We need a two-finger air gripper whose fingers swing open, for the small automation shops and machine builders who buy from our catalogue. They already run the common 25 mm bore size and want one that bolts into the same place and takes the same jaws. Plan on 3,000 a year. It should list at about 110 euros, so it has to cost us under 45 to make. We're a small pneumatics machining shop. We can't roller burnish or nitride, and one fitter puts these together with hand tools and a small press.

At 0.5 MPa each finger must close with 1.36 N m, and the pair must hold a 0.46 kg part gripped 30 mm above the pivots. The fingers go from 15° open to 5° past parallel, powered both ways, on 0.25 to 0.7 MPa, at up to 180 cycles a minute, in dry workshops from -10 to 60 °C. Keep it under 350 g, because it often rides on a small arm. Closing speed must be adjustable on the gripper itself. Valves and stop circuits are the customer's.

What it must match, in mm, heights from the base: body 52 x 33.6. Wide faces: two M6, 36 apart, 29.7 up. One narrow face: two M6, 22 apart, 36.2 up. Other narrow face: two M5 ports, 21 apart, 23.5 up. Base: a 26 H9 recess 1.5 deep, and two M6 on a 40 x 22 diagonal. Customers' magnetic switches slide into a groove in each narrow face, 6.2 wide at the mouth, then 7.4 wide from 5.4 deep, with 6 of depth there. The fingers turn about lines 25 apart and 55.5 up. When parallel, their tips are 92 up and their inner faces 17 apart. Jaws fit a bar 10 thick and 12 wide, with two M5 holes 12 apart, the first 8 from the tip.

**Design reasoning**

## What the grip asks of the air

At 30 mm, 1.36 N m is 1,360 / 30 = 45 N a finger. A 0.46 kg part weighs 4.5 N. With friction of 0.2, two contacts hold 2 x 0.2 x 45 = 18 N, four times that. At 0.7 MPa the grip rises to 63 N.

A 25 mm bore has 491 mm²: 245 N at 0.5 MPa and 344 N at 0.7 MPa. I allow a quarter of the torque for friction in seals and pivots, so the linkage must give 1.8 N m a finger before losses.

## 1.8 N m from one 25 mm bore

Both inner arms meet on the centreline, 12.5 mm from the pivots, so their lever is 12.5 mm with the fingers parallel. A 14 mm rod, wide enough for two arms in a clevis, leaves 337 mm² on the rod side, or 168 N.

| Layout | Each finger at 0.5 MPa, before friction | Result |
|---|---|---|
| One piston pulling the inner arms down | 84 N x 12.5 mm = 1.05 N m | Too weak |
| One piston pushing up outside the pivots | 123 N needs a 14.8 mm lever, ending 27.3 mm from centre | Outside the body's 26 mm |
| Two pistons on one rod, both pulling down | 168 N x 12.5 mm = 2.1 N m | Two fixed sealed walls and more airways; loses on cost |
| Two opposed pistons, air between them | 84 N x (12.5 + 9) mm = 1.81 N m | Chosen |

The lower piston, B, pulls the inner arms down. The upper one, A, slides on B's rod and pushes up a yoke plate under each finger's heel. A also serves as the lid that a single pulling piston would need anyway.

The levers change with angle. Wide open they are 13.4 and 7.55 mm, giving 1.76 N m; shut they are 12.6 and 9.35 mm, giving 1.85 N m. The worst place is therefore wide open, where friction may take 23%.

Air under B opens the fingers. Their heels then push A back down, so A needs no spring.

## Two arms on one pin

Links between rod and fingers would add two links and their pins. A fork round a roller needs only 0.4 mm of sliding, since the pin's distance from the pivot changes from 12.5 to 12.9 mm. The two forks turn opposite ways, so each has its own roller on the shared pin.

Each arm is 3.5 mm thick and lies to one side of the finger's middle. One finger design, turned half round, then serves both sides, with 0.6 mm between the arms.

If the fingers are blocked while opening at 0.7 MPa, each roller lifts its fork with 172 N, which is 178 N square to the fork at 15°:

- **Centre pin, 2.96 mm:** 172 N x 3.5 mm / 2.5 mm³ is about 240 MPa, so it is hardened alloy steel.
- **Fork and roller:** line contact on 3.5 mm of width gives 0.418 x √(178 x 210,000 / (3.5 x 2.98)) = about 790 MPa. That rules out aluminium fingers.

## Pivots and yoke

While closing, one piston pushes the finger down and the other up, so the pivots carry little beyond the grip. Their worst load comes when something blocks the fingers while they open at 0.7 MPa: 178 N from the roller and, square to it, 77 N from an obstacle at 30 mm make 194 N on each 4.96 mm shaft. The bearing pressure is 194 / (4.96 x 11.3) = 3.5 MPa, which suits a greased plain bore.

Each end of the yoke takes 118 N at 0.7 MPa, at most 9.7 mm beyond its support on piston A. The weakest section is beside its bore, two strips of 3 x 2.5 mm: 118 x 9.7 / 6.25 = 183 MPa, so the steel is hardened.

## Air through a body full of holes

The rear port runs straight into the room between the pistons. The front port meets a 3 mm drilling from the base, which leads to a needle valve and on under piston B. A pressed ball plugs the drilling. The needle throttles air leaving during closing, which sets the closing speed. It also meters the opening air. Its collar is trapped behind a shoulder in its housing, so it can't be unscrewed into the room.

The switch grooves leave 1.7 mm of wall at the bore's widest pressurised point. Hoop stress there is 0.7 x 12.8 / 1.7 = 5 MPa.

## Stops that don't hammer

Open, the pistons meet on a urethane washer. Closed and empty, B lands on a second washer buttoned onto the end cap. B's travel is 12.5 x (tan 15° + tan 5°) = 4.44 mm.

## Pieces at 3,000 a year

Cost settles the body and fingers. An extrusion brings bore and undercut grooves with it, where a billet would need both cut out. A casting brings fork arm, heel and pocket in one.

| Piece | Material | Process and what it asks |
|---|---|---|
| Body | Aluminium 6063-T6 | Extruded, fine bored, milled, hard anodised; grooves run from the base to the finger slot, fits allow for the coat |
| Finger, 2 | Steel C45 | Investment cast, machined, hardened and ground at fork and hub; rounded edges, gate pad on the heel |
| Pistons A and B | Aluminium 6061-T6 | Turned, hard anodised |
| Yoke plate | Steel C45 | Laser cut flat, hardened, ground |
| Pivot shaft, 2 | 42CrMo4 | Sawn bar, hardened, centreless ground; plain cylinder |
| Centre pin | 42CrMo4 | Turned, hardened, ground |
| Rollers, 2 + 2 | 100Cr6 | Turned, hardened, ground |
| End cap | Aluminium 6061-T6 | Turned, anodised |
| Needle housing | Brass C360 | Turned from hexagon bar, nickel plated |
| Speed needle | Stainless steel 420 | Turned, passivated |

We can't burnish, so the bore is fine bored before its coat. We can't nitride, so running steel is hardened and ground. Piston B and its rod are one piece: a steel rod would add about 24 g and a joint.

Bought: nitrile O-rings, urethane washers, rubber magnet ring, 3 x 11 mm bearing needles for the heel rollers, circlip, E-ring, set screws, locknut and ball. There are no cables inside. Hoses go to the customer's valve.

## Built from the top

1. Press in the ball. Fit the cap from below and spring the circlip in behind it.
2. Press the yoke onto A and fit A's seals. Fit B's seal, magnet and washer, and slide A over the rod.
3. Push the centre pin through both rollers and clip it.
4. Lower the greased pistons in from the top. A relief in the bore keeps B's seal off the closing airway's edge.
5. Pin a roller into each heel. Slide each fork over its roller and tip the finger down. Fit the shafts and lock them with set screws.
6. Fit the needle in its housing, screw that in, and add the locknut.

For service, slacken two set screws: shafts, fingers and pistons come out without touching the cap.

## Check against the brief

| Target | Verdict |
|---|---|
| 1.36 N m a finger at 0.5 MPa | To be tested: 1.76 N m before friction at the worst angle |
| 0.46 kg part | Follows from the torque, with a margin of four at friction 0.2; to be tested |
| 15° open to 5° past parallel | Met at the piston stops; the urethane's give, an estimated 0.1 mm or up to half a degree, and the play in forks and pins are to be tested |
| Powered both ways | Met |
| 0.25 to 0.7 MPa | To be tested: at 0.7 the stresses worked above stay below handbook limits (at yield, pin 240 of 900 MPa, yoke 183 of 490 and body wall 5 of 170; fork contact 790 of about 1,000), but free running at 0.25 is unproven |
| 180 cycles a minute | To be tested. Estimate: 0.13 s to close at a quarter turn, 0.04 s to open, of 0.33 s |
| -10 to 60 °C | To be tested with seals and grease |
| Under 350 g | Met: 316 g |
| Closing speed adjustable | Met: four turns of the needle |
| Mounting, ports, switches, jaws | Met; bars are 11.92 mm wide to run in the slot, and the needle stands up to 7 mm out of the port face. Switching by the magnet ring is to be tested |
| Under 45 euros | Not costed; served by extrusion, castings and one finger for both sides; prices for every piece, outside process and fitting hour must be added up before release |
| 3,000 a year, our machines, one fitter | Processes fit: no burnishing or nitriding, hand tools and a press; fitting time to be tested |

Trade-offs that remain:

- The wide-face holes cross the switch grooves, so bolts right through, M5 to pass the 5.1 mm core, rule out switches.
- Through bolts also squeeze the body. At 4.3 N m I estimate 0.045 mm off the bore, out of 0.07 mm of piston play, and 0.06 mm off the slot, out of the fingers' 0.15 mm. Our catalogue therefore limits through bolts to 4.3 N m, which leaves 0.025 mm and 0.09 mm; a test must confirm that pistons and fingers still run freely.
- The linkage is open to dust. This stays open: running in workshop dust must show whether the finger slot needs a cover, which isn't in the model yet.
- The grip goes when the air goes, and a part dropped from a moving arm can hurt someone. Our catalogue therefore requires a pilot-operated check valve with a hand vent at the rear port, in the customer's closing line, and warns that the fingers keep gripping on trapped air until it is vented or they are driven open. Valves are the customer's, so this one is neither in our cost nor in the model. How long the seals then hold a part and how much the valve slows opening must be tested before release.
- With the needle well open, opening may end on its washer at an estimated 0.4 m/s. Washer life is to be tested.

design.py (build123d, millimetres) builds the pieces and their assembly, and ends with product, the parts list, where each made piece names the folder of its shop programs. Its other words: bodies: what moves as one, the first standing still; joins: how the copies of a body hold; joints: a tree, each at 0 in the pose drawn; after: joints that move first; holds_by: the pair that keeps a setting, or hand, or load; flexible: thin and springy; stops: copies that meet at the end of a range; loops: pins that close a linkage; followers: pushed along until they touch; order: each copy with the way it comes from, and how far; show: about six seconds of the product at work; stands: false if it is held, hung or bolted down; mounted: what a wall, door or bench holds; comes_out: pulls right out; along: threaded on before the wire is fixed; yearly: how many are made in a year; spec: the ratings, loads, sizes and flows of such a product; turn: leaves its place by turning; aside: pushed off its place meanwhile; drives: what moves each axis; tools: tool points with their payload.

FILE: design.py
"""Angular two-finger air gripper, 25 mm bore, double acting, with two pistons."""

from math import acos, atan2, cos, degrees, hypot, pi, radians, sin, sqrt, tan

from build123d import *


# Threads: diameter, pitch, tap drill
M3 = (3, 0.5, 2.5)
M5 = (5, 0.8, 4.2)
M6 = (6, 1.0, 5.1)
M6_FINE = (6, 0.5, 5.5)
DRILL_POINT = 118
TAP_LEAD = 2.5  # pitches that a tap runs past the full thread; each size named _TAP is the full thread's depth
MOUTH = 0.25  # usual countersink at a hole's mouth
EDGE = 0.3  # chamfer on turned pieces
FINE_EDGE = 0.2

# Body
BODY_W, BODY_T, BODY_H = 52, 33.6, 60.2
BODY_R = 0.4
BORE = 25
TOP_BORE = 26
SLOT_W, SLOT_Z, SLOT_R, SLOT_CHAMFER = 12.1, 38.5, 0.5, 0.4
SLOT_RUN_OUT = 0.8  # the chamfers end above the slot's floor
TOP_BORE_Z = 38  # the seals pass the slot's edges untouched
LEAD_ANGLE = 30  # lead-in for seals
GROOVE_W = 6.2
GROOVE_LIP, GROOVE_INNER_W, GROOVE_DEPTH = 5.4, 7.4, 11.5  # seat of the magnetic switches
PIVOT_X, PIVOT_Z, PIVOT_D = 12.5, 55.5, 5
SET_SCREW_Y = 11.5
SET_SCREW_L, SET_SCREW_TAP, SET_SCREW_DRILL = 6, 10.5, 14
FACE_HOLE_X, FACE_HOLE_Z = 18, 29.7
MOUNT_Y, SIDE_HOLE_Z = 11, 36.2  # M6 mounting holes, 22 apart
MOUNT_TAP, MOUNT_DRILL = 10, 14
BASE_HOLE_X, BASE_TAP, BASE_DRILL = 20, 12, 16  # M6 mounting holes on a diagonal
RECESS_D, RECESS_DEPTH = 26, 1.5  # locating recess 26 H9
RECESS_BORED_D = RECESS_D + 0.04  # with room for the hard anodising
CLIP_GROOVE_D, CLIP_GROOVE_W = 27.2, 1.3  # for a DIN 472 circlip 26 x 1.2
CAP_SEAT_Z = 3.2  # a cone leads the cap's O-ring in and stops its flange
RELIEF_D, RELIEF_W, RELIEF_RAMP = 25.6, 2.8, 0.9  # piston B's seal passes the closing airway untouched
PORT_Y, PORT_Z = 10.5, 23.5  # M5 x 0.8 air ports: the front one opens, the rear one closes
PORT_TAP, PORT_DRILL = 5, 11.5  # for the 4 mm stud of an ISO 16030 M5 fitting
AIRWAY_D, AIRWAY_DEPTH = 2.3, 21.5  # into the bore, from the needle's chamber and from the closing port
RISER_X, RISER_D, RISER_DEPTH = 15.5, 3, 22.8  # joins the opening port to the needle
BALL_D, BALL_SEAT_D, BALL_SEAT_DEPTH = 3.5, 3.47, 3.1  # the riser's plug
NEEDLE_Z = 7.7
GASKET_SEAT_D, VALVE_TAP, VALVE_DEPTH = 6.1, 7.5, 12.5  # the needle's chamber
SEAT_D, SEAT_DEPTH = 2.5, VALVE_DEPTH + 3  # the needle's seat, reamed true to the chamber's thread

# Finger: the pivot is its origin, x points outward and z to the tip
OPEN_ANGLE, SHUT_ANGLE = 15, -5
FINGER_L, FINGER_IN, FINGER_OUT = 36.5, -4, 6
FINGER_W = SLOT_W - 0.18  # 0.15 of play between the anodised walls, which through bolts draw together
FINGER_EDGE, FINGER_CORNER, FINGER_BLEND = 0.6, 0.8, 1
JAW_HOLE_END, JAW_HOLE_PITCH = 8, 12  # M5 holes for the user's jaws
HEEL_X, HEEL_TOP = 11.7, 6
PAD_W, PAD_H = 3.5, 0.1  # what is left of the casting's gate
SEAM_W, SEAM_L = 1, 1.5  # the die's parting seam across the ledge
HUB_R = 4.4
LEDGE_X, LEDGE_TOP, LEDGE_LOW = -4.3, 10.4, 8.4
THROAT_X, THROAT_TOP = -3.4, 6.5
ARM_L, ARM_TOP, ARM_BLEND, ARM_EDGE = 14.7, 6.4, 1.6, 0.4
ARM_Y0, ARM_Y1 = 0.3, 3.8
ARM_LOW, ARM_KNEE = -5.6, -8
FORK_W, FORK_X = 6, -11.5
FORK_LEAD = 1  # the fork's mouth flares to find its roller
ROLLER_X, ROLLER_Z = 9, -4.4
POCKET_W, POCKET_TOP = 8.2, -0.5
POCKET_X, POCKET_R, POCKET_EDGE = 5, 2, 0.5
ROLLER_PIN_D, ROLLER_PIN_L, ROLLER_PIN_HOLE = 3, 11, 2.98  # a bearing needle, pressed into the heel's unhardened cheeks
ROLLER_PIN_SEAT, KNOCK_OUT_D = (FINGER_W + ROLLER_PIN_L) / 2, 2.5  # a shoulder stops it below both sides

PLAY = 0.04
SHAFT_D, SHAFT_L = PIVOT_D - PLAY, 33.4
SHAFT_CENTRE_D = 1.2
SIDE_ROLLER_D, SIDE_ROLLER_L = 7, 7.6
SIDE_ROLLER_BORE = 3.03
CENTRE_HOLE, CENTRE_MOUTH = 3, 0.4  # leaves a bridge of 1.9 above the pin in each cheek of the rod
CENTRE_ROLLER_D, CENTRE_ROLLER_L = FORK_W - PLAY, 4
CENTRE_PIN_D = CENTRE_HOLE - PLAY
PIN_HEAD_D, PIN_HEAD_H = 5, 0.8
E_RING_D, E_RING_OUTER, E_RING_T, E_RING_GAP = 2.3, 6, 0.6, 1.94  # DIN 6799 2.3
E_GROOVE_W = 0.7  # the nearest blade to the standard's 0.64
PIN_TAIL, PIN_LEAD = 1.6, 0.6  # its tip picks up the rollers

# O-rings: bore, cord, diameter of the groove's floor, width of the groove; the sliding ones are squeezed 12.5% and run greased
PISTON_SEAL = (21, 2, 21.5, 2.65)
ROD_SEAL = (14, 2, 17.4, 2.65)
CAP_SEAL = (22, 1.5, 22.6, 2)
NEEDLE_SEAL = (2.5, 1, 2.5, 1.3)
HOUSING_SEAL = (4.5, 1, 4.5, 1.3)

# End cap and circlip, from their undersides
CAP_FLANGE_D, CAP_FLANGE_H = RECESS_D - 0.1, 0.4
CAP_H = 4.3
STUD_D, STUD_HEAD_D, STUD_HEAD_H = 6, 7.2, 0.8  # the cap's bumper is buttoned onto this stud
CAP_BUMPER_D, CAP_BUMPER_BORE = 13, 5.8  # ends the closing stroke, and leaves most of piston B open to the air
CAP_SEAL_Z = 1.4
CLIP_T, CLIP_BORE, CLIP_SHIFT = 1.2, 22.8, 0.6
CLIP_LUG_D, CLIP_LUG_R, CLIP_LUG_ANGLE, CLIP_EYE = 3.6, 11.6, 25, 2

# Piston B with its rod, from its underside
PISTON_D = BORE - 0.12  # 0.07 of play once both are hard anodised
ROD_BORE = 14
ROD_D = ROD_BORE - 0.1
ROD_ABOVE_PIN, ROD_LEAD = 3.4, 0.7
ROD_SLOT_W = 8.2
ROD_SLOT_DEPTH = 11.5
ROD_FLARE_X = 4.5  # from here outward the clevis flares, to lead the fingers' arms in
WAIST_D, WAIST_W, WAIST_RAMP = 13.2, 1, 1  # the rod seal passes the clevis floor's edges untouched
B_H, B_SEAL_Z, MAGNET_Z = 9, 1.3, 5
B_RECESS_D, B_RECESS_DEPTH = 8, 1.5
MAGNET_D, MAGNET_BORE, MAGNET_H, MAGNET_SPLIT = 24.5, 19, 3, 0.5
BUMPER_D, BUMPER_BORE, BUMPER_H = 19, 13.5, 1.5  # stretched onto the rod

# Piston A, from its underside, and its yoke
A_NOSE_D, A_NOSE_H = 21, 1.5  # keeps the closing airway open
A_SEAL_Z, ROD_SEAL_Z = 2.8, 6.5
YOKE_L, YOKE_W, YOKE_T, YOKE_R = 48, 11, 2.5, 1
YOKE_RING_D, YOKE_BORE = 24, 18
SPIGOT_D = YOKE_BORE + 0.04
A_RELIEF_D, A_RELIEF_DEPTH = 14.3, 5  # the pressed spigot shrinks clear of the rod

# Speed needle and housing: z points out of the body's face
HOUSING_AF, HOUSING_HEAD, HOUSING_TURN = 7, 2, 15
HOUSING_CORNER_D = 7.7
HOUSING_L, HOUSING_BORE, HOUSING_SHOULDER = 7.5, 4, 2.5
NUT_AF, NUT_H, NUT_TURN = 5.5, 1.5, 20  # ISO 4035 M3
NEEDLE_TOP, NEEDLE_THREAD_TOP, NEEDLE_END_D, NEEDLE_END_R = 6.5, 5, 2.2, 0.6
NEEDLE_SLOT_W, NEEDLE_SLOT_DEPTH = 0.5, 0.9
NEEDLE_IN, NEEDLE_OUT = 1.5, 0.5  # travel to the seat and to the housing's shoulder
COLLAR_D, COLLAR_LAND = HOUSING_BORE - 0.06, 0.8
UNDERCUT_D, UNDERCUT_W = 2.3, 1.3  # thread relief
TAPER_D, TAPER_L, TAPER_ANGLE = SEAT_D - 0.02, 2.3, 1.5  # the metering taper, degrees a side; it stays in its seat over all four turns
STEM_D, SHUT_OFF_ANGLE = 3.2, 45  # a blunt cone lands on the seat, so that the taper can't wedge


def polar(r, angle):
    return Vector(r * cos(radians(angle)), r * sin(radians(angle)))


def pin_height(angle):
    """Height of the centre pin with the fingers at that angle."""
    return PIVOT_Z + PIVOT_X * tan(radians(angle))


def roller_place(angle):
    """x and z of the right side roller with the fingers at that angle."""
    place = Vector(ROLLER_X, ROLLER_Z).rotate(Axis.Z, -angle)
    return PIVOT_X + place.X, PIVOT_Z + place.Y


def tap_reach(thread, full):
    """Depth of the tap's tip for that depth of full thread."""
    return full + TAP_LEAD * thread[1]


def point_length(d):
    return d / 2 / tan(radians(DRILL_POINT / 2))


# Sizes that follow from the others, with the fingers open
LEAD_SLOPE = tan(radians(LEAD_ANGLE))
TOP_LEAD = (TOP_BORE - BORE) / 2 / LEAD_SLOPE
SLOT_CHAMFER_Y, SLOT_CHAMFER_Z = SLOT_W / 2 + SLOT_CHAMFER - SLOT_RUN_OUT, SLOT_Z + SLOT_RUN_OUT + FINE_EDGE
RELIEF_LOW, RELIEF_TOP = PORT_Z - RELIEF_W / 2, PORT_Z + RELIEF_W / 2
JAW_HOLES = [FINGER_L - JAW_HOLE_END, FINGER_L - JAW_HOLE_END - JAW_HOLE_PITCH]
PIN_Z = pin_height(OPEN_ANGLE)
STROKE_B = PIN_Z - pin_height(SHUT_ANGLE)
SIDE_X, SIDE_Z = roller_place(OPEN_ANGLE)
STROKE_A = roller_place(SHUT_ANGLE)[1] - SIDE_Z
CLIP_GROOVE_TOP = RECESS_DEPTH + CLIP_GROOVE_W
CAP_Z = RECESS_DEPTH + CLIP_T
CAP_LEAD = (RECESS_D - BORE) / 2 / LEAD_SLOPE
CAP_CONE_TOP = CAP_FLANGE_H + (CAP_FLANGE_D - PISTON_D) / 2 / LEAD_SLOPE
STUD_NECK_TOP = CAP_H + BUMPER_H
STUD_TOP = STUD_NECK_TOP + STUD_HEAD_H
B_Z = CAP_Z + STUD_NECK_TOP + STROKE_B
B_PIN = PIN_Z - B_Z
B_L = B_PIN + ROD_ABOVE_PIN
WAIST_LOW, WAIST_TOP = B_L - ROD_SLOT_DEPTH - WAIST_W / 2, B_L - ROD_SLOT_DEPTH + WAIST_W / 2
A_Z = B_Z + B_H + BUMPER_H
A_L = SIDE_Z - SIDE_ROLLER_D / 2 - A_Z
A_SHOULDER = A_L - YOKE_T
E_GROOVE_Z = ROD_D + 0.1
CENTRE_PIN_L = E_GROOVE_Z + E_GROOVE_W + PIN_TAIL
COLLAR_TOP = -HOUSING_SHOULDER - NEEDLE_OUT
NEEDLE_SEAL_Z = COLLAR_TOP - COLLAR_LAND - NEEDLE_SEAL[3]
COLLAR_LOW = NEEDLE_SEAL_Z - COLLAR_LAND
NEEDLE_END_LOW = NEEDLE_THREAD_TOP + (M3[0] - NEEDLE_END_D) / 2
SHUT_OFF_SLOPE = tan(radians(SHUT_OFF_ANGLE))
TAPER_TOP = NEEDLE_IN - VALVE_DEPTH - (SEAT_D - TAPER_D) / 2 / SHUT_OFF_SLOPE
STEM_LOW = TAPER_TOP + (STEM_D - TAPER_D) / 2 / SHUT_OFF_SLOPE
NEEDLE_TIP, TIP_D = TAPER_TOP - TAPER_L, TAPER_D - 2 * TAPER_L * tan(radians(TAPER_ANGLE))

# Mouths of the body's holes
FRONT, BACK, RIGHT, LEFT, DOWN = (0, -1, 0), (0, 1, 0), (1, 0, 0), (-1, 0, 0), (0, 0, -1)
PIVOT_HOLES = {way: [(s * PIVOT_X, way[1] * BODY_T / 2, PIVOT_Z) for s in (-1, 1)] for way in (FRONT, BACK)}
FACE_HOLES = {way: [(s * FACE_HOLE_X, way[1] * BODY_T / 2, FACE_HOLE_Z) for s in (-1, 1)] for way in (FRONT, BACK)}
SET_SCREW_HOLES = {way: [(way[0] * BODY_W / 2, -way[0] * SET_SCREW_Y, PIVOT_Z)] for way in (RIGHT, LEFT)}
SIDE_HOLES = [(-BODY_W / 2, s * MOUNT_Y, SIDE_HOLE_Z) for s in (-1, 1)]
BASE_HOLES = [(s * BASE_HOLE_X, s * MOUNT_Y, 0) for s in (-1, 1)]
PORTS = [(BODY_W / 2, s * PORT_Y, PORT_Z) for s in (-1, 1)]
VALVE = (BODY_W / 2, -PORT_Y, NEEDLE_Z)
RISER = (RISER_X, -PORT_Y, 0)

ON_BASE = (Align.CENTER, Align.CENTER, Align.MIN)
UNDER_TOP = (Align.CENTER, Align.CENTER, Align.MAX)


def half_section(outline):
    """The sketch to revolve about z, from (diameter, z) corners."""
    with BuildSketch(Plane.XZ) as section:
        with BuildLine():
            Polyline([(d / 2, z) for d, z in outline], close=True)
        make_face()
    return section.sketch


def gland(seal, face_d, z):
    """Corners of an O-ring's groove in a face of that diameter, from z upward."""
    floor_d, width = seal[2:]
    return [(face_d, z), (floor_d, z), (floor_d, z + width), (face_d, z + width)]


def stepped_hole(steps, mouth=MOUTH, pointed=True):
    """What a hole takes out below z = 0: (diameter, depth) steps, a countersink and the drill's point."""
    outline, top = [(0, 0), (steps[0][0] + 2 * mouth, 0)], mouth
    for d, depth in steps:
        outline += [(d, -top), (d, -depth)]
        top = depth
    with BuildPart() as hole:
        revolve(half_section([*outline, (0, -depth - pointed * point_length(d))]), Axis.Z)
    return hole.part


def tapped_steps(thread, full, drilled):
    return [(thread[0], tap_reach(thread, full)), (thread[2], drilled)]


def mouths(points, way):
    return [Plane(origin=point, z_dir=way).location for point in points]


def body_section():
    """Outline of the extrusion, with a switch groove in each narrow face."""
    with BuildSketch() as section:
        Rectangle(BODY_W, BODY_T)
        with PolarLocations(BODY_W / 2 - GROOVE_DEPTH, 2):
            Rectangle(GROOVE_DEPTH, GROOVE_W, align=(Align.MIN, Align.CENTER), mode=Mode.SUBTRACT)
            Rectangle(GROOVE_DEPTH - GROOVE_LIP, GROOVE_INNER_W, align=(Align.MIN, Align.CENTER), mode=Mode.SUBTRACT)
        lips = [v for v in section.vertices() if abs(abs(v.X) - (BODY_W / 2 - GROOVE_LIP)) < 0.01]
        fillet([v for v in section.vertices() if v not in lips], BODY_R)
    return section.sketch


def make_body():
    with BuildPart() as body:
        with BuildSketch():
            RectangleRounded(BODY_W, BODY_T, BODY_R)
        extrude(amount=BODY_H)
        chamfer(body.edges().filter_by(Plane.XY), FINE_EDGE)
        extrude(body_section(), BODY_H, mode=Mode.INTERSECT)
        # Cylinder: locating recess, circlip groove, cap seat, bore and top opening
        revolve(half_section([
            (0, 0), (RECESS_BORED_D + 2 * EDGE, 0), (RECESS_BORED_D, EDGE), (RECESS_BORED_D, RECESS_DEPTH),
            (CLIP_GROOVE_D, RECESS_DEPTH), (CLIP_GROOVE_D, CLIP_GROOVE_TOP), (RECESS_D, CLIP_GROOVE_TOP),
            (RECESS_D, CAP_SEAT_Z), (BORE, CAP_SEAT_Z + CAP_LEAD),
            (BORE, RELIEF_LOW - RELIEF_RAMP), (RELIEF_D, RELIEF_LOW), (RELIEF_D, RELIEF_TOP), (BORE, RELIEF_TOP + RELIEF_RAMP),
            (BORE, TOP_BORE_Z - TOP_LEAD), (TOP_BORE, TOP_BORE_Z), (TOP_BORE, BODY_H), (0, BODY_H),
        ]), Axis.Z, mode=Mode.SUBTRACT)
        # Finger slot
        with BuildSketch(Plane.YZ):
            with Locations((0, SLOT_Z)):
                RectangleRounded(SLOT_W, BODY_H, SLOT_R, align=(Align.CENTER, Align.MIN))
        extrude(amount=BODY_W / 2, both=True, mode=Mode.SUBTRACT)
        # Lead-in chamfers at the slot's two mouths, with their run-outs
        with BuildPart(mode=Mode.PRIVATE) as lead_in:
            with BuildSketch():
                SlotCenterToCenter(2 * (BODY_H - SLOT_CHAMFER_Z), 2 * SLOT_RUN_OUT, rotation=90)
            extrude(amount=-SLOT_RUN_OUT + FINE_EDGE, taper=45)
        for way in (RIGHT, LEFT):
            with Locations(*(Plane((way[0] * BODY_W / 2, s * SLOT_CHAMFER_Y, BODY_H), BACK, way).location for s in (-1, 1))):
                add(lead_in.part, mode=Mode.SUBTRACT)
        # Pivot holes and through mounting holes
        for way in (FRONT, BACK):
            with Locations(*mouths(PIVOT_HOLES[way], way)):
                add(stepped_hole([(PIVOT_D, BODY_T / 2)], EDGE, pointed=False), mode=Mode.SUBTRACT)
            with Locations(*mouths(FACE_HOLES[way], way)):
                add(stepped_hole(tapped_steps(M6, MOUNT_TAP, BODY_T / 2), pointed=False), mode=Mode.SUBTRACT)
        # A set screw for each shaft
        for way in (RIGHT, LEFT):
            with Locations(*mouths(SET_SCREW_HOLES[way], way)):
                add(stepped_hole(tapped_steps(M5, SET_SCREW_TAP, SET_SCREW_DRILL)), mode=Mode.SUBTRACT)
        # Blind mounting holes
        with Locations(*mouths(SIDE_HOLES, LEFT)):
            add(stepped_hole(tapped_steps(M6, MOUNT_TAP, MOUNT_DRILL)), mode=Mode.SUBTRACT)
        with Locations(*mouths(BASE_HOLES, DOWN)):
            add(stepped_hole(tapped_steps(M6, BASE_TAP, BASE_DRILL)), mode=Mode.SUBTRACT)
        # Ports, needle chamber and airways
        with Locations(*mouths(PORTS, RIGHT)):
            add(stepped_hole(tapped_steps(M5, PORT_TAP, PORT_DRILL)), mode=Mode.SUBTRACT)
        with Locations(*mouths([VALVE], RIGHT)):
            chamber = [(GASKET_SEAT_D, HOUSING_SEAL[3]), *tapped_steps(M6_FINE, VALVE_TAP, VALVE_DEPTH), (SEAT_D, SEAT_DEPTH)]
            add(stepped_hole(chamber, pointed=False), mode=Mode.SUBTRACT)
        with Locations(*mouths([PORTS[1], VALVE], RIGHT)):
            add(stepped_hole([(AIRWAY_D, AIRWAY_DEPTH)]), mode=Mode.SUBTRACT)
        with Locations(*mouths([RISER], DOWN)):
            add(stepped_hole([(BALL_SEAT_D, BALL_SEAT_DEPTH), (RISER_D, RISER_DEPTH)]), mode=Mode.SUBTRACT)
    return body.part


def lever_outline():
    """Side view of a finger's bar, heel and hub."""
    roller, cheek_r = Vector(ROLLER_X, ROLLER_Z), HEEL_X - ROLLER_X
    belly = degrees(atan2(ROLLER_Z, ROLLER_X) - acos((HUB_R - cheek_r) / hypot(ROLLER_X, ROLLER_Z)))
    throat = (THROAT_X, sqrt(HUB_R**2 - THROAT_X**2))
    ledge_slope = 2 * (FINGER_IN - LEDGE_X)
    corners = [
        (throat, FINGER_BLEND), ((THROAT_X, THROAT_TOP), FINGER_BLEND), ((LEDGE_X, LEDGE_LOW), FINGER_CORNER),
        ((LEDGE_X, LEDGE_TOP - ledge_slope), FINGER_CORNER), ((FINGER_IN, LEDGE_TOP), FINGER_BLEND),
        ((FINGER_IN, FINGER_L), FINGER_CORNER), ((FINGER_OUT, FINGER_L), FINGER_CORNER),
        ((FINGER_OUT, HEEL_TOP), FINGER_BLEND), ((HEEL_X, HEEL_TOP), FINGER_CORNER),
    ]
    with BuildSketch(Plane.XZ) as outline:
        with BuildLine():
            Polyline(*(corner for corner, _ in corners), (HEEL_X, ROLLER_Z))
            RadiusArc((HEEL_X, ROLLER_Z), roller + polar(cheek_r, belly), cheek_r)
            Line(roller + polar(cheek_r, belly), polar(HUB_R, belly))
            ThreePointArc(polar(HUB_R, belly), (-HUB_R, 0), throat)
        make_face()
        for corner, radius in corners:
            fillet(outline.vertices().sort_by_distance(corner)[0], radius)
    return outline.sketch


def arm_outline():
    """Side view of a finger's inner arm; its root lies within the hub."""
    root_x, blend_x = THROAT_X + FINGER_BLEND, LEDGE_X + FINE_EDGE
    corners = [((ARM_KNEE, ARM_LOW), ARM_BLEND), ((-ARM_L, ARM_LOW), FINGER_CORNER),
               ((-ARM_L, ARM_TOP), FINGER_CORNER), ((blend_x - ARM_BLEND, ARM_TOP), ARM_BLEND)]
    with BuildSketch(Plane.XZ.offset(-ARM_Y1)) as outline:
        with BuildLine():
            Polyline((0, FINGER_BLEND - HUB_R), *(corner for corner, _ in corners),
                     (root_x, ARM_TOP + ARM_BLEND + root_x - blend_x), (0, ARM_TOP), close=True)
        make_face()
        for corner, radius in corners:
            fillet(outline.vertices().sort_by_distance(corner)[0], radius)
    return outline.sketch


def fork_outline(width):
    with BuildSketch(Plane.XZ) as outline:
        SlotCenterPoint((-ARM_L, 0), (FORK_X, 0), width)
        with Locations((-ARM_L, 0)):
            Trapezoid(width + 4 * FORK_LEAD * LEAD_SLOPE, 2 * FORK_LEAD, 90 - LEAD_ANGLE, rotation=-90)
    return outline.sketch


def finger_casting(fork_w):
    """A finger without its holes. The arm lies to one side, so that two like fingers pass each other."""
    with BuildPart() as arm:
        extrude(arm_outline(), ARM_Y1 - ARM_Y0, dir=FRONT)
        fillet(arm.edges().filter_by(Plane.XZ), ARM_EDGE)
    with BuildPart() as casting:
        extrude(lever_outline(), FINGER_W / 2, both=True)
        fillet(casting.edges().filter_by(Plane.XZ), FINGER_EDGE)
        add(arm.part)
        fillet(casting.new_edges, FINGER_EDGE)
        extrude(fork_outline(fork_w), FINGER_W, both=True, mode=Mode.SUBTRACT)
        # Gate pad on the heel
        with BuildSketch(Plane.XZ) as pad:
            with Locations((HEEL_X + PAD_H, HEEL_TOP)):
                Rectangle(PAD_W, HEEL_TOP - POCKET_TOP, align=Align.MAX)
            fillet(pad.vertices().sort_by_distance((HEEL_X, HEEL_TOP))[0], FINGER_CORNER)
        extrude(amount=PAD_W / 2, both=True)
        # Parting seam
        with Locations((LEDGE_X - PAD_H, 0, LEDGE_LOW)):
            Box(SEAM_W, SEAM_W, SEAM_L, align=Align.MIN)
        # Pocket for the side roller
        with BuildPart(mode=Mode.SUBTRACT) as pocket:
            with BuildSketch(Plane.XZ):
                with Locations((POCKET_X, POCKET_TOP)):
                    RectangleRounded(HEEL_X, HEEL_X, POCKET_R, align=(Align.MIN, Align.MAX))
            extrude(amount=POCKET_W / 2, both=True)
            fillet(pocket.edges().filter_by(Plane.XZ), POCKET_EDGE)
    return casting.part


def make_finger():
    with BuildPart() as finger:
        add(finger_casting(FORK_W))
        for way in (FRONT, BACK):
            with Locations(*mouths([(0, way[1] * FINGER_W / 2, 0)], way)):
                add(stepped_hole([(PIVOT_D, FINGER_W / 2)], EDGE, pointed=False), mode=Mode.SUBTRACT)
        with Locations(*mouths([(ROLLER_X, FINGER_W / 2, ROLLER_Z)], BACK)):
            add(stepped_hole([(ROLLER_PIN_HOLE, ROLLER_PIN_SEAT), (KNOCK_OUT_D, FINGER_W)], EDGE), mode=Mode.SUBTRACT)
        for x, way in ((FINGER_OUT, RIGHT), (FINGER_IN, LEFT)):
            with Locations(*mouths([(x, 0, z) for z in JAW_HOLES], way)):
                add(stepped_hole([(M5[0], (FINGER_OUT - FINGER_IN) / 2)], pointed=False), mode=Mode.SUBTRACT)
    return finger.part


def make_pivot_shaft():
    with BuildPart() as shaft:
        Cylinder(SHAFT_D / 2, SHAFT_L)
        chamfer(shaft.edges().filter_by(GeomType.CIRCLE), EDGE)
        # A centre in each end
        with Locations(*shaft.faces().filter_by(Axis.Z)):
            Cone(0, SHAFT_CENTRE_D / 2, SHAFT_CENTRE_D / 2, align=UNDER_TOP, mode=Mode.SUBTRACT)
    return shaft.part


def roller(d, bore, length):
    with BuildPart() as sleeve:
        Cylinder(d / 2, length)
        chamfer(sleeve.edges().filter_by(GeomType.CIRCLE), FINE_EDGE)
        Hole(bore / 2)
        chamfer(sleeve.edges(Select.LAST).filter_by(GeomType.CIRCLE), EDGE)
    return sleeve.part


def make_side_roller():
    return roller(SIDE_ROLLER_D, SIDE_ROLLER_BORE, SIDE_ROLLER_L)


def make_centre_roller():
    return roller(CENTRE_ROLLER_D, CENTRE_HOLE, CENTRE_ROLLER_L)


def make_centre_pin():
    with BuildPart() as pin:
        revolve(half_section([
            (0, -PIN_HEAD_H), (PIN_HEAD_D, -PIN_HEAD_H), (PIN_HEAD_D, 0), (CENTRE_PIN_D, 0),
            (CENTRE_PIN_D, E_GROOVE_Z), (E_RING_D, E_GROOVE_Z), (E_RING_D, E_GROOVE_Z + E_GROOVE_W),
            (CENTRE_PIN_D, E_GROOVE_Z + E_GROOVE_W), (CENTRE_PIN_D, CENTRE_PIN_L), (0, CENTRE_PIN_L),
        ]), Axis.Z)
        chamfer(pin.edges().sort_by(Axis.Z)[0], FINE_EDGE)
        chamfer(pin.edges().sort_by(Axis.Z)[-1], PIN_LEAD)
    return pin.part


def make_piston_b():
    with BuildPart() as piston:
        revolve(half_section([
            (0, 0), (PISTON_D - 2 * EDGE, 0), (PISTON_D, EDGE), *gland(PISTON_SEAL, PISTON_D, B_SEAL_Z),
            (PISTON_D, MAGNET_Z), (MAGNET_BORE, MAGNET_Z), (MAGNET_BORE, MAGNET_Z + MAGNET_H), (PISTON_D, MAGNET_Z + MAGNET_H),
            (PISTON_D, B_H - EDGE), (PISTON_D - 2 * EDGE, B_H), (ROD_D, B_H),
            (ROD_D, WAIST_LOW - WAIST_RAMP), (WAIST_D, WAIST_LOW), (WAIST_D, WAIST_TOP), (ROD_D, WAIST_TOP + WAIST_RAMP),
            (ROD_D, B_L - ROD_LEAD), (ROD_D - 2 * ROD_LEAD * LEAD_SLOPE, B_L), (0, B_L),
        ]), Axis.Z)
        # Room for the cap's stud
        with Locations(*mouths([(0, 0, 0)], DOWN)):
            add(stepped_hole([(B_RECESS_D, B_RECESS_DEPTH)], EDGE, pointed=False), mode=Mode.SUBTRACT)
        # Clevis for the fingers' arms, flared at both ends and chamfered along its top
        with BuildSketch(Plane.XY.offset(B_L)):
            Rectangle(ROD_D, ROD_SLOT_W)
            with PolarLocations(ROD_FLARE_X + ROD_D / 2, 2):
                Trapezoid(ROD_SLOT_W + 2 * ROD_D * LEAD_SLOPE, ROD_D, 90 - LEAD_ANGLE, rotation=90)
        extrude(amount=-ROD_SLOT_DEPTH, mode=Mode.SUBTRACT)
        with BuildSketch(Plane.YZ):
            with Locations((0, B_L)):
                Trapezoid(ROD_SLOT_W + 4 * EDGE, 2 * EDGE, 45, rotation=180)
        extrude(amount=ROD_D / 2, both=True, mode=Mode.SUBTRACT)
        with Locations(*mouths([(0, -ROD_D / 2, B_PIN)], FRONT)):
            add(stepped_hole([(CENTRE_HOLE, ROD_D)], CENTRE_MOUTH), mode=Mode.SUBTRACT)
    return piston.part


def make_piston_a():
    with BuildPart() as piston:
        revolve(half_section([
            (ROD_BORE + 2 * EDGE, 0), (A_NOSE_D, 0), (A_NOSE_D, A_NOSE_H),
            (PISTON_D - 2 * EDGE, A_NOSE_H), (PISTON_D, A_NOSE_H + EDGE), *gland(PISTON_SEAL, PISTON_D, A_SEAL_Z),
            (PISTON_D, A_SHOULDER - EDGE), (PISTON_D - 2 * EDGE, A_SHOULDER),
            (SPIGOT_D, A_SHOULDER), (SPIGOT_D, A_L - EDGE), (SPIGOT_D - 2 * EDGE, A_L),
            (A_RELIEF_D + 2 * EDGE, A_L), (A_RELIEF_D, A_L - EDGE), (A_RELIEF_D, A_L - A_RELIEF_DEPTH),
            (ROD_BORE, A_L - A_RELIEF_DEPTH - EDGE), *reversed(gland(ROD_SEAL, ROD_BORE, ROD_SEAL_Z)), (ROD_BORE, EDGE),
        ]), Axis.Z)
    return piston.part


def yoke_outline():
    with BuildSketch() as outline:
        Rectangle(YOKE_L, YOKE_W)
        Circle(YOKE_RING_D / 2)
        fillet(outline.vertices(), YOKE_R)
    return outline.sketch


def make_yoke_plate():
    with BuildPart() as yoke:
        extrude(yoke_outline(), YOKE_T)
        Hole(YOKE_BORE / 2)
        chamfer(yoke.edges(Select.LAST).filter_by(GeomType.CIRCLE).sort_by(Axis.Z)[0], EDGE)
    return yoke.part


def make_end_cap():
    with BuildPart() as cap:
        revolve(half_section([
            (0, 0), (CAP_FLANGE_D, 0), (CAP_FLANGE_D, CAP_FLANGE_H), (PISTON_D, CAP_CONE_TOP),
            *gland(CAP_SEAL, PISTON_D, CAP_SEAL_Z), (PISTON_D, CAP_H - EDGE), (PISTON_D - 2 * EDGE, CAP_H),
            (STUD_D, CAP_H), (STUD_D, STUD_NECK_TOP), (STUD_HEAD_D, STUD_NECK_TOP),
            (STUD_HEAD_D, STUD_TOP - EDGE), (STUD_HEAD_D - 2 * EDGE, STUD_TOP), (0, STUD_TOP),
        ]), Axis.Z)
    return cap.part


def make_needle_housing():
    with BuildPart() as housing:
        with BuildSketch():
            RegularPolygon(HOUSING_AF / 2, 6, major_radius=False)
        extrude(amount=HOUSING_HEAD)
        # The hexagon's corners are turned off
        revolve(half_section([
            (0, 0), (HOUSING_CORNER_D, 0), (HOUSING_CORNER_D, HOUSING_HEAD - EDGE),
            (HOUSING_AF - FINE_EDGE, HOUSING_HEAD), (0, HOUSING_HEAD),
        ]), Axis.Z, mode=Mode.INTERSECT)
        # Neck for the O-ring, and the M6 x 0.5 shank
        neck_d, neck_l = HOUSING_SEAL[2:]
        revolve(half_section([
            (0, 0), (neck_d, 0), (neck_d, -neck_l), (M6_FINE[0], -neck_l),
            (M6_FINE[0], EDGE - HOUSING_L), (M6_FINE[0] - 2 * EDGE, -HOUSING_L), (0, -HOUSING_L),
        ]), Axis.Z)
        with Locations(*mouths([(0, 0, -HOUSING_L)], DOWN)):
            bores = [(HOUSING_BORE, HOUSING_L - HOUSING_SHOULDER), (M3[0], HOUSING_L + HOUSING_HEAD)]
            add(stepped_hole(bores, EDGE, pointed=False), mode=Mode.SUBTRACT)
    return housing.part


def make_speed_needle():
    with BuildPart() as needle:
        revolve(half_section([
            (0, NEEDLE_TIP), (TIP_D, NEEDLE_TIP), (TAPER_D, TAPER_TOP), (STEM_D, STEM_LOW), (STEM_D, COLLAR_LOW), (COLLAR_D, COLLAR_LOW),
            *gland(NEEDLE_SEAL, COLLAR_D, NEEDLE_SEAL_Z), (COLLAR_D, COLLAR_TOP - FINE_EDGE), (COLLAR_D - 2 * FINE_EDGE, COLLAR_TOP),
            (UNDERCUT_D, COLLAR_TOP), (UNDERCUT_D, COLLAR_TOP + UNDERCUT_W), (M3[0], COLLAR_TOP + UNDERCUT_W),
            (M3[0], NEEDLE_THREAD_TOP), (NEEDLE_END_D, NEEDLE_END_LOW), (NEEDLE_END_D, NEEDLE_TOP), (0, NEEDLE_TOP),
        ]), Axis.Z)
        fillet(needle.edges().sort_by(Axis.Z)[-1], NEEDLE_END_R)
        with Locations((0, 0, NEEDLE_TOP)):
            Box(M3[0], NEEDLE_SLOT_W, NEEDLE_SLOT_DEPTH, align=UNDER_TOP, mode=Mode.SUBTRACT)
    return needle.part


# Bought parts
def make_o_ring(seal):
    bore, cord = seal[:2]
    with BuildPart() as ring:
        Torus((bore + cord) / 2, cord / 2)
    return ring.part


def flat_ring(d, bore, height):
    with BuildPart() as ring:
        Cylinder(d / 2, height, align=ON_BASE)
        Hole(bore / 2)
    return ring.part


def make_magnet_ring():
    with BuildPart() as magnet:
        add(flat_ring(MAGNET_D, MAGNET_BORE, MAGNET_H))
        # Split, to spring into its groove
        Box(MAGNET_SPLIT, MAGNET_D, MAGNET_H, align=(Align.CENTER, Align.MIN, Align.MIN), mode=Mode.SUBTRACT)
    return magnet.part


def make_bumper():
    return flat_ring(BUMPER_D, BUMPER_BORE, BUMPER_H)


def make_cap_bumper():
    return flat_ring(CAP_BUMPER_D, CAP_BUMPER_BORE, BUMPER_H)


def make_roller_pin():
    with BuildPart() as pin:
        Cylinder(ROLLER_PIN_D / 2, ROLLER_PIN_L)
        fillet(pin.edges().filter_by(GeomType.CIRCLE), FINE_EDGE)
    return pin.part


def make_ball_plug():
    with BuildPart() as ball:
        Sphere(BALL_D / 2)
    return ball.part


def make_set_screw():
    point, key, socket_depth = 0.6, 2.5, 2.3
    with BuildPart() as screw:
        Cylinder(M5[0] / 2, SET_SCREW_L, align=UNDER_TOP)
        chamfer(screw.edges().sort_by(Axis.Z)[0], point)
        with BuildSketch():
            RegularPolygon(key / 2, 6, major_radius=False)
        extrude(amount=-socket_depth, mode=Mode.SUBTRACT)
    return screw.part


def make_locknut():
    across_corners = NUT_AF / cos(radians(30))
    with BuildPart() as nut:
        with BuildSketch():
            RegularPolygon(NUT_AF / 2, 6, major_radius=False)
        extrude(amount=NUT_H)
        revolve(half_section([
            (M3[0], FINE_EDGE), (M3[0] + 2 * FINE_EDGE, 0), (NUT_AF - FINE_EDGE, 0), (across_corners + FINE_EDGE, EDGE),
            (across_corners + FINE_EDGE, NUT_H - EDGE), (NUT_AF - FINE_EDGE, NUT_H), (M3[0] + 2 * FINE_EDGE, NUT_H), (M3[0], NUT_H - FINE_EDGE),
        ]), Axis.Z, mode=Mode.INTERSECT)
    return nut.part


def make_e_ring():
    # Drawn without the reliefs between its three tongues
    with BuildPart() as ring:
        with BuildSketch():
            Circle(E_RING_OUTER / 2)
            Circle(E_RING_D / 2, mode=Mode.SUBTRACT)
            Rectangle(E_RING_OUTER, E_RING_GAP, align=(Align.MIN, Align.CENTER), mode=Mode.SUBTRACT)
        extrude(amount=E_RING_T)
    return ring.part


def make_circlip():
    lugs = [polar(CLIP_LUG_R, s * CLIP_LUG_ANGLE) for s in (-1, 1)]
    with BuildPart() as clip:
        with BuildSketch():
            Circle(CLIP_GROOVE_D / 2)
            with Locations((CLIP_SHIFT, 0)):
                Circle(CLIP_BORE / 2, mode=Mode.SUBTRACT)
            Polygon((0, 0), 2 * lugs[0], 2 * lugs[1], align=None, mode=Mode.SUBTRACT)
            with Locations(*lugs):
                Circle(CLIP_LUG_D / 2)
                Circle(CLIP_EYE / 2, mode=Mode.SUBTRACT)
        extrude(amount=CLIP_T)
    return clip.part

if __name__ == "__main__":
    sides = [Rot(0, 0, 0), Rot(0, 0, 180)]  # right, left
    along_y, along_x = Rot(-90, 0, 0), Rot(0, 90, 0)
    fingers = [side * Location((PIVOT_X, 0, PIVOT_Z), (0, OPEN_ANGLE, 0)) for side in sides]
    centre_pin = Pos(0, -ROD_D / 2, PIN_Z) * along_y
    valve = Plane(origin=VALVE, x_dir=BACK, z_dir=RIGHT).location
    finger, pivot_shaft, set_screw = make_finger(), make_pivot_shaft(), make_set_screw()
    side_roller, roller_pin, centre_roller = make_side_roller(), make_roller_pin(), make_centre_roller()
    piston_seal = make_o_ring(PISTON_SEAL)

    assembly = Compound(children=[
        Location((0, 0, 0)) * make_body(),  # Body-1
        *[place * finger for place in fingers],  # Finger
        *[place * along_y * pivot_shaft for place in fingers],  # Pivot shaft
        *[side * Pos(PIVOT_X + SHAFT_D / 2 + SET_SCREW_L, -SET_SCREW_Y, PIVOT_Z) * along_x * set_screw for side in sides],  # Set screw
        *[place * Pos(ROLLER_X, 0, ROLLER_Z) * along_y * side_roller for place in fingers],  # Side roller
        *[place * Pos(ROLLER_X, 0, ROLLER_Z) * along_y * roller_pin for place in fingers],  # Roller pin
        Location((0, 0, B_Z)) * make_piston_b(),  # Piston B-1
        Location((0, 0, B_Z + B_SEAL_Z + PISTON_SEAL[3] / 2)) * piston_seal,  # Piston seal-1
        Location((0, 0, B_Z + MAGNET_Z)) * make_magnet_ring(),  # Magnet ring-1
        Location((0, 0, B_Z + B_H)) * make_bumper(),  # Bumper-1
        centre_pin * make_centre_pin(),  # Centre pin-1
        *[side * Pos(0, ROD_SLOT_W / 4, PIN_Z) * along_y * centre_roller for side in sides],  # Centre roller
        centre_pin * Location((0, 0, E_GROOVE_Z), (0, 0, 90)) * make_e_ring(),  # E-ring-1
        Location((0, 0, A_Z)) * make_piston_a(),  # Piston A-1
        Location((0, 0, A_Z + A_SEAL_Z + PISTON_SEAL[3] / 2)) * piston_seal,  # Piston seal-2
        Location((0, 0, A_Z + ROD_SEAL_Z + ROD_SEAL[3] / 2)) * make_o_ring(ROD_SEAL),  # Rod seal-1
        Location((0, 0, A_Z + A_SHOULDER)) * make_yoke_plate(),  # Yoke plate-1
        Location((0, 0, CAP_Z)) * make_end_cap(),  # End cap-1
        Location((0, 0, CAP_Z + CAP_SEAL_Z + CAP_SEAL[3] / 2)) * make_o_ring(CAP_SEAL),  # Cap seal-1
        Location((0, 0, CAP_Z + CAP_H)) * make_cap_bumper(),  # Cap bumper-1
        Location((0, 0, RECESS_DEPTH), (0, 0, 90)) * make_circlip(),  # Circlip-1
        Pos(RISER) * Pos(0, 0, BALL_SEAT_DEPTH - sqrt(BALL_D**2 - RISER_D**2) / 2) * make_ball_plug(),  # Ball plug-1
        valve * Rot(0, 0, -HOUSING_TURN) * make_needle_housing(),  # Needle housing-1
        valve * Pos(0, 0, -HOUSING_SEAL[3] / 2) * make_o_ring(HOUSING_SEAL),  # Housing seal-1
        valve * make_speed_needle(),  # Speed needle-1
        valve * Pos(0, 0, NEEDLE_SEAL_Z + NEEDLE_SEAL[3] / 2) * make_o_ring(NEEDLE_SEAL),  # Needle seal-1
        valve * Location((0, 0, HOUSING_HEAD), (0, 0, -NUT_TURN)) * make_locknut(),  # Locknut-1
    ])

# Supply: 0.25 to 0.7 MPa from an outside 5/2 valve; the bare gripper has no cables or boards.
# Air between the pistons pulls B down and pushes A up with 168 N each at 0.5 MPa:
# 84 N x (12.5 + 9) mm = 1.8 N m on each finger, which leaves a quarter for friction at the rated 1.36 N m.
# Off its seat the needle passes 0.08 mm2, and 0.1 more each turn. Closing drives 2.2 cm3 out through it: in 0.13 s at a quarter turn,
# 0.08 s at one, 0.05 s at two, 0.04 s at three (as drawn) and 0.03 s at four. It meters the opening air in: 0.04 to 0.02 s.
RATED_MPA, MOST_MPA = 0.5, 0.7
BORE_AREA = pi * BORE**2 / 4
RING_AREA = BORE_AREA - pi * ROD_BORE**2 / 4
CLOSING_N = RATED_MPA * RING_AREA * (1 + ROLLER_X / PIVOT_X)  # both pistons, as one force on B
GRIP_NMM, GRIP_REACH = 1360, 30
STROKE_SECONDS = 0.05
SWING = OPEN_ANGLE - SHUT_ANGLE
GRIP = Vector(PIVOT_X, PIVOT_Z) + Vector(FINGER_IN, GRIP_REACH).rotate(Axis.Z, -OPEN_ANGLE)
OUTWARD = polar(1, -OPEN_ANGLE)
NEEDLE_SHUT, NEEDLE_OPEN = -360 * NEEDLE_IN / M3[1], 360 * NEEDLE_OUT / M3[1]


def bought_o_ring(seal):
    return {"bought": f"ORING {seal[0]}x{seal[1]}", "material": "rubber NBR"}


product = {
    "name": "Angular two-finger air gripper, 25 mm bore",
    "yearly": 3000,
    "pieces": {
        "Body": {"folder": "body", "material": "aluminium 6063-T6", "finish": "hard anodised aluminium",
                 "threads": [{"male": False, "d": M6_FINE[0], "pitch": M6_FINE[1],
                              "from": [BODY_W / 2 - HOUSING_SEAL[3], -PORT_Y, NEEDLE_Z], "to": [BODY_W / 2 - VALVE_TAP, -PORT_Y, NEEDLE_Z]}]},
        "Finger": {"folder": "finger", "material": "steel C45", "finish": "#7f7d82 phosphated steel"},
        "Pivot shaft": {"folder": "pivot_shaft", "material": "alloy steel 42CrMo4", "finish": "blackened steel"},
        "Side roller": {"folder": "side_roller", "material": "bearing steel 100Cr6", "finish": "#626064 phosphated steel"},
        "Centre roller": {"folder": "centre_roller", "material": "bearing steel 100Cr6", "finish": "#626064 phosphated steel"},
        "Centre pin": {"folder": "centre_pin", "material": "alloy steel 42CrMo4", "finish": "#626064 phosphated steel"},
        "Piston B": {"folder": "piston_b", "material": "aluminium 6061-T6", "finish": "hard anodised aluminium"},
        "Piston A": {"folder": "piston_a", "material": "aluminium 6061-T6", "finish": "hard anodised aluminium"},
        "Yoke plate": {"folder": "yoke_plate", "material": "steel C45", "finish": "#626064 phosphated steel"},
        "End cap": {"folder": "end_cap", "material": "aluminium 6061-T6", "finish": "anodised aluminium"},
        "Needle housing": {"folder": "needle_housing", "material": "brass C360", "finish": "nickel",
                           "threads": [{"male": True, "d": M6_FINE[0], "pitch": M6_FINE[1], "from": [0, 0, -HOUSING_SEAL[3]], "to": [0, 0, -HOUSING_L]},
                                       {"male": False, "d": M3[0], "pitch": M3[1], "from": [0, 0, HOUSING_HEAD], "to": [0, 0, -HOUSING_SHOULDER]}]},
        "Speed needle": {"folder": "speed_needle", "material": "stainless steel 420", "finish": "stainless steel",
                         "threads": [{"male": True, "d": M3[0], "pitch": M3[1], "from": [0, 0, NEEDLE_THREAD_TOP], "to": [0, 0, COLLAR_TOP + UNDERCUT_W]}]},
        "Set screw": {"bought": f"ISO4026 M5x{SET_SCREW_L}"},
        "Roller pin": {"bought": f"needle roller {ROLLER_PIN_D} x {ROLLER_PIN_L}", "material": "bearing steel 100Cr6", "finish": "steel", "grams": 0.61},
        "E-ring": {"bought": f"DIN6799 {E_RING_D}"},
        "Circlip": {"bought": "internal circlip DIN 472 26 x 1.2", "material": "spring steel", "finish": "blackened steel", "grams": 1.6, "flexible": True},
        "Ball plug": {"bought": f"BALL {BALL_D}"},
        "Locknut": {"bought": "ISO4035 M3", "finish": "nickel"},
        # Ferrite powder bound in nitrile rubber
        "Magnet ring": {"bought": "split rubber-bonded magnet ring 24.5 x 19 x 3", "material": "rubber NBR", "finish": "#4a3a32 plastic", "grams": 2},
        "Bumper": {"bought": "urethane bumper washer 19 x 13.5 x 1.5", "material": "TPU", "finish": "#d8b060 plastic", "grams": 0.25},
        "Cap bumper": {"bought": "urethane bumper washer 13 x 5.8 x 1.5", "material": "TPU", "finish": "#d8b060 plastic", "grams": 0.19},
        "Piston seal": bought_o_ring(PISTON_SEAL),
        "Rod seal": bought_o_ring(ROD_SEAL),
        "Cap seal": bought_o_ring(CAP_SEAL),
        "Needle seal": bought_o_ring(NEEDLE_SEAL),
        "Housing seal": bought_o_ring(HOUSING_SEAL),
    },
    "bodies": {
        "body": ["Body-1"],
        "piston B": ["Piston B-1", "Piston seal-1", "Magnet ring-1", "Bumper-1", "Centre pin-1", "E-ring-1"],
        "piston A": ["Piston A-1", "Piston seal-2", "Rod seal-1", "Yoke plate-1"],
        "right finger": ["Finger-1", "Roller pin-1"],
        "left finger": ["Finger-2", "Roller pin-2"],
        "right side roller": ["Side roller-1"],
        "left side roller": ["Side roller-2"],
        "right centre roller": ["Centre roller-1"],
        "left centre roller": ["Centre roller-2"],
        "needle": ["Speed needle-1", "Needle seal-1"],
        "locknut": ["Locknut-1"],
    },
    "joins": [
        ["Yoke plate-1", "Piston A-1", "press"],
        ["Roller pin-1", "Finger-1", "press"],
        ["Roller pin-2", "Finger-2", "press"],
        ["Ball plug-1", "Body-1", "press"],
        ["Circlip-1", "Body-1", "snap"],  # squeezed with pliers, and let go in its groove
        ["Set screw-1", "Body-1", "glue"],  # removable thread locker
        ["Set screw-2", "Body-1", "glue"],  # removable thread locker
        ["Needle housing-1", "Body-1", "glue"],  # removable thread locker
    ],
    "joints": [
        {"name": "piston B", "type": "slide", "on": "body", "moves": "piston B", "at": [0, 0, B_Z], "axis": [0, 0, 1], "range": [-STROKE_B, 0]},
        {"name": "piston A", "type": "slide", "on": "body", "moves": "piston A", "at": [0, 0, A_Z], "axis": [0, 0, 1], "range": [0, STROKE_A]},
        {"name": "right finger", "type": "hinge", "on": "body", "moves": "right finger", "at": [PIVOT_X, 0, PIVOT_Z], "axis": BACK, "range": [-SWING, 0]},
        {"name": "left finger", "type": "hinge", "on": "body", "moves": "left finger", "at": [-PIVOT_X, 0, PIVOT_Z], "axis": FRONT, "range": [-SWING, 0]},
        {"name": "right side roller", "type": "hinge", "on": "right finger", "moves": "right side roller", "at": [SIDE_X, 0, SIDE_Z], "axis": BACK},
        {"name": "left side roller", "type": "hinge", "on": "left finger", "moves": "left side roller", "at": [-SIDE_X, 0, SIDE_Z], "axis": FRONT},
        {"name": "right centre roller", "type": "hinge", "on": "piston B", "moves": "right centre roller", "at": [0, ROD_SLOT_W / 4, PIN_Z], "axis": BACK},
        {"name": "left centre roller", "type": "hinge", "on": "piston B", "moves": "left centre roller", "at": [0, -ROD_SLOT_W / 4, PIN_Z], "axis": FRONT},
        {"name": "needle", "type": "screw", "on": "body", "moves": "needle", "at": VALVE, "axis": RIGHT, "pitch": M3[1],
         "range": [NEEDLE_SHUT, NEEDLE_OPEN], "after": {"locknut": -NEEDLE_SHUT}, "holds_by": ["Locknut-1", "Needle housing-1"]},
        {"name": "locknut", "type": "screw", "on": "needle", "moves": "locknut", "at": VALVE, "axis": RIGHT, "pitch": M3[1],
         "range": [0, 360 * (NEEDLE_TOP - HOUSING_HEAD) / M3[1]], "comes_out": True},
    ],
    "stops": [
        {"joint": "piston B", "at": -STROKE_B, "between": ["Piston B-1", "Cap bumper-1"]},
        {"joint": "piston B", "at": 0, "between": ["Bumper-1", "Piston A-1"]},
        {"joint": "needle", "at": NEEDLE_SHUT, "between": ["Speed needle-1", "Body-1"]},
        {"joint": "needle", "at": NEEDLE_OPEN, "between": ["Speed needle-1", "Needle housing-1"]},
    ],
    "loops": [
        {"type": "slot", "between": ["right finger", "right centre roller"], "at": [0, ROD_SLOT_W / 4, PIN_Z], "axis": BACK, "along": [OUTWARD.X, 0, OUTWARD.Y]},
        {"type": "slot", "between": ["left finger", "left centre roller"], "at": [0, -ROD_SLOT_W / 4, PIN_Z], "axis": BACK, "along": [-OUTWARD.X, 0, OUTWARD.Y]},
    ],
    # Piston A has no spring: air drives it against both side rollers to close, and they push it back to open
    "followers": [{"joint": "piston A", "between": ["Yoke plate-1", "Side roller-1"], "toward": 1}],
    # One cylinder drives both pistons; these are the opening forces, and closing gives CLOSING_N
    "drives": [{"joint": "piston B", "by": ["Body-1", "Piston B-1"], "rated": round(RATED_MPA * BORE_AREA),
                "peak": round(MOST_MPA * BORE_AREA), "speed": round(STROKE_B / STROKE_SECONDS), "brake": False}],
    # Each finger carries half of the heaviest workpiece, 0.46 kg
    "tools": [{"on": "Finger-1", "at": [GRIP.X, 0, GRIP.Y], "payload_kg": 0.23},
              {"on": "Finger-2", "at": [-GRIP.X, 0, GRIP.Y], "payload_kg": 0.23}],
    # Lithium grease NLGI 2 goes on as each piece is fitted: bore, rod, all O-rings and their grooves, the slot's walls,
    # shafts, pins, rollers, forks and yoke. The first piece of each group stands in a nest.
    "order": [
        {"put": ["Body-1"]},
        {"put": ["Ball plug-1"], "from": DOWN, "travel": 8},
        {"group": "cap", "steps": [
            {"put": ["End cap-1"]},
            {"put": ["Cap bumper-1"], "from": [0, 0, 1], "travel": 5},
            {"put": ["Cap seal-1"], "from": [0, 0, 1], "travel": 8}]},
        {"put": ["@cap"], "from": DOWN, "travel": 12},
        {"put": ["Circlip-1"], "from": DOWN, "travel": 6},
        {"group": "upper piston", "steps": [
            {"put": ["Piston A-1"]},
            {"put": ["Yoke plate-1"], "from": [0, 0, 1], "travel": 6},
            {"put": ["Piston seal-2"], "from": DOWN, "travel": 8},
            {"put": ["Rod seal-1"], "from": DOWN, "travel": 12}]},
        {"group": "pistons", "steps": [
            {"put": ["Piston B-1"]},
            {"put": ["Magnet ring-1"], "from": [0, 0, 1], "travel": 48},  # spread at its split to pass the land
            {"put": ["Piston seal-1"], "from": DOWN, "travel": 8},
            {"put": ["Bumper-1"], "from": [0, 0, 1], "travel": 45},
            {"put": ["@upper piston"], "from": [0, 0, 1], "travel": 45},
            # One arm holds the pin back in the front cheek; the other brings each roller to its tip, and the pin moves on through it.
            {"put": ["Centre pin-1"], "from": FRONT, "travel": 25},
            {"put": ["Centre roller-2"], "from": [0, 0, 1], "travel": 10, "aside": {"Centre pin-1": [0, (ROD_D - ROD_SLOT_W) / 2 - CENTRE_PIN_L, 0]}},
            {"put": ["Centre roller-1"], "from": [0, 0, 1], "travel": 10, "aside": {"Centre pin-1": [0, ROD_D / 2 - CENTRE_PIN_L, 0]}},
            {"put": ["E-ring-1"], "from": [0, 0, 1], "travel": 10}]},
        {"put": ["@pistons"], "from": [0, 0, 1], "travel": 52},
        *[step for n, name, way, axis, arm_side in ((1, "right lever", RIGHT, FRONT, BACK), (2, "left lever", LEFT, BACK, FRONT)) for step in (
            {"group": name, "steps": [
                {"put": [f"Finger-{n}"]},
                {"put": [f"Side roller-{n}"], "from": DOWN, "travel": 12},
                {"put": [f"Roller pin-{n}"], "from": arm_side, "travel": 15}]},
            # One arm holds the rod by the centre pin's ends, which sets its height and turn.
            # The fork slides over its roller with the finger upright; then the heel tips down onto the yoke.
            {"put": [f"@{name}"], "turn": {"at": [0, 0, PIN_Z], "axis": axis, "angle": OPEN_ANGLE}, "from": way, "travel": 32})],
        {"put": ["Pivot shaft-1", "Pivot shaft-2"], "from": FRONT, "travel": 38},
        {"put": ["Set screw-1"], "from": RIGHT, "travel": 14},
        {"put": ["Set screw-2"], "from": LEFT, "travel": 14},
        {"group": "needle with seal", "steps": [
            {"put": ["Speed needle-1"]},
            {"put": ["Needle seal-1"], "from": LEFT, "travel": 10}]},
        {"group": "throttle", "steps": [
            {"put": ["Needle housing-1"]},
            {"put": ["Housing seal-1"], "from": LEFT, "travel": 9},
            {"put": ["@needle with seal"], "from": LEFT, "travel": 16}]},
        {"put": ["@throttle"], "from": RIGHT, "travel": 15},
        {"put": ["Locknut-1"], "from": RIGHT, "travel": 8},
    ],
    "show": [
        {"move": {"piston B": -STROKE_B}, "seconds": 1.2},
        {"move": {"piston B": 0}, "seconds": 1.2},
        {"move": {"piston B": PIVOT_Z - PIN_Z}, "seconds": 1},
        {"move": {"piston B": 0}, "seconds": 1},
        {"move": {"piston B": -STROKE_B}, "seconds": 0.8},
        {"move": {"piston B": 0}, "seconds": 0.8},
    ],
    "stands": False,  # it can stand on its base, but works bolted to a machine
    "mounted": ["Body-1"],
    "spec": {
        "grams": 316,
        "size": [None, BODY_T, 92],
        "mates": [["Body-1", "M5"], ["Body-1", "M6"], ["Finger-1", "M5"], ["Finger-2", "M5"]],
        # Each finger takes half of the closing force
        "work": [{"drive": "piston B", "by": "fluid", "out": f"{side} finger", "travel": SWING, "newtons": GRIP_NMM, "rated": round(CLOSING_N / 2)}
                 for side in ("right", "left")],
        "loads": [{"in": "Body-1", "bar": 10 * MOST_MPA},
                  *[{"on": f"Finger-{n}", "newtons": round(GRIP_NMM / GRIP_REACH * MOST_MPA / RATED_MPA),
                     "way": [s * OUTWARD.X, 0, OUTWARD.Y], "at": [s * GRIP.X, 0, GRIP.Y]} for n, s in ((1, 1), (2, -1))]],
        "flows": [
            # Opening port, riser, needle, room under piston B
            {"of": "air", "bar": 10 * MOST_MPA, "in": [BODY_W / 2 - 1, -PORT_Y, PORT_Z], "out": [0, 0, B_Z - STROKE_B / 2],
             "open": {"needle": 0}, "shut": {"locknut": -NEEDLE_SHUT, "needle": NEEDLE_SHUT}},
            # Closing port, room between the pistons
            {"of": "air", "bar": 10 * MOST_MPA, "in": [BODY_W / 2 - 1, PORT_Y, PORT_Z], "out": [-(A_NOSE_D + BORE) / 4, 0, A_Z]},
        ],
    },
}
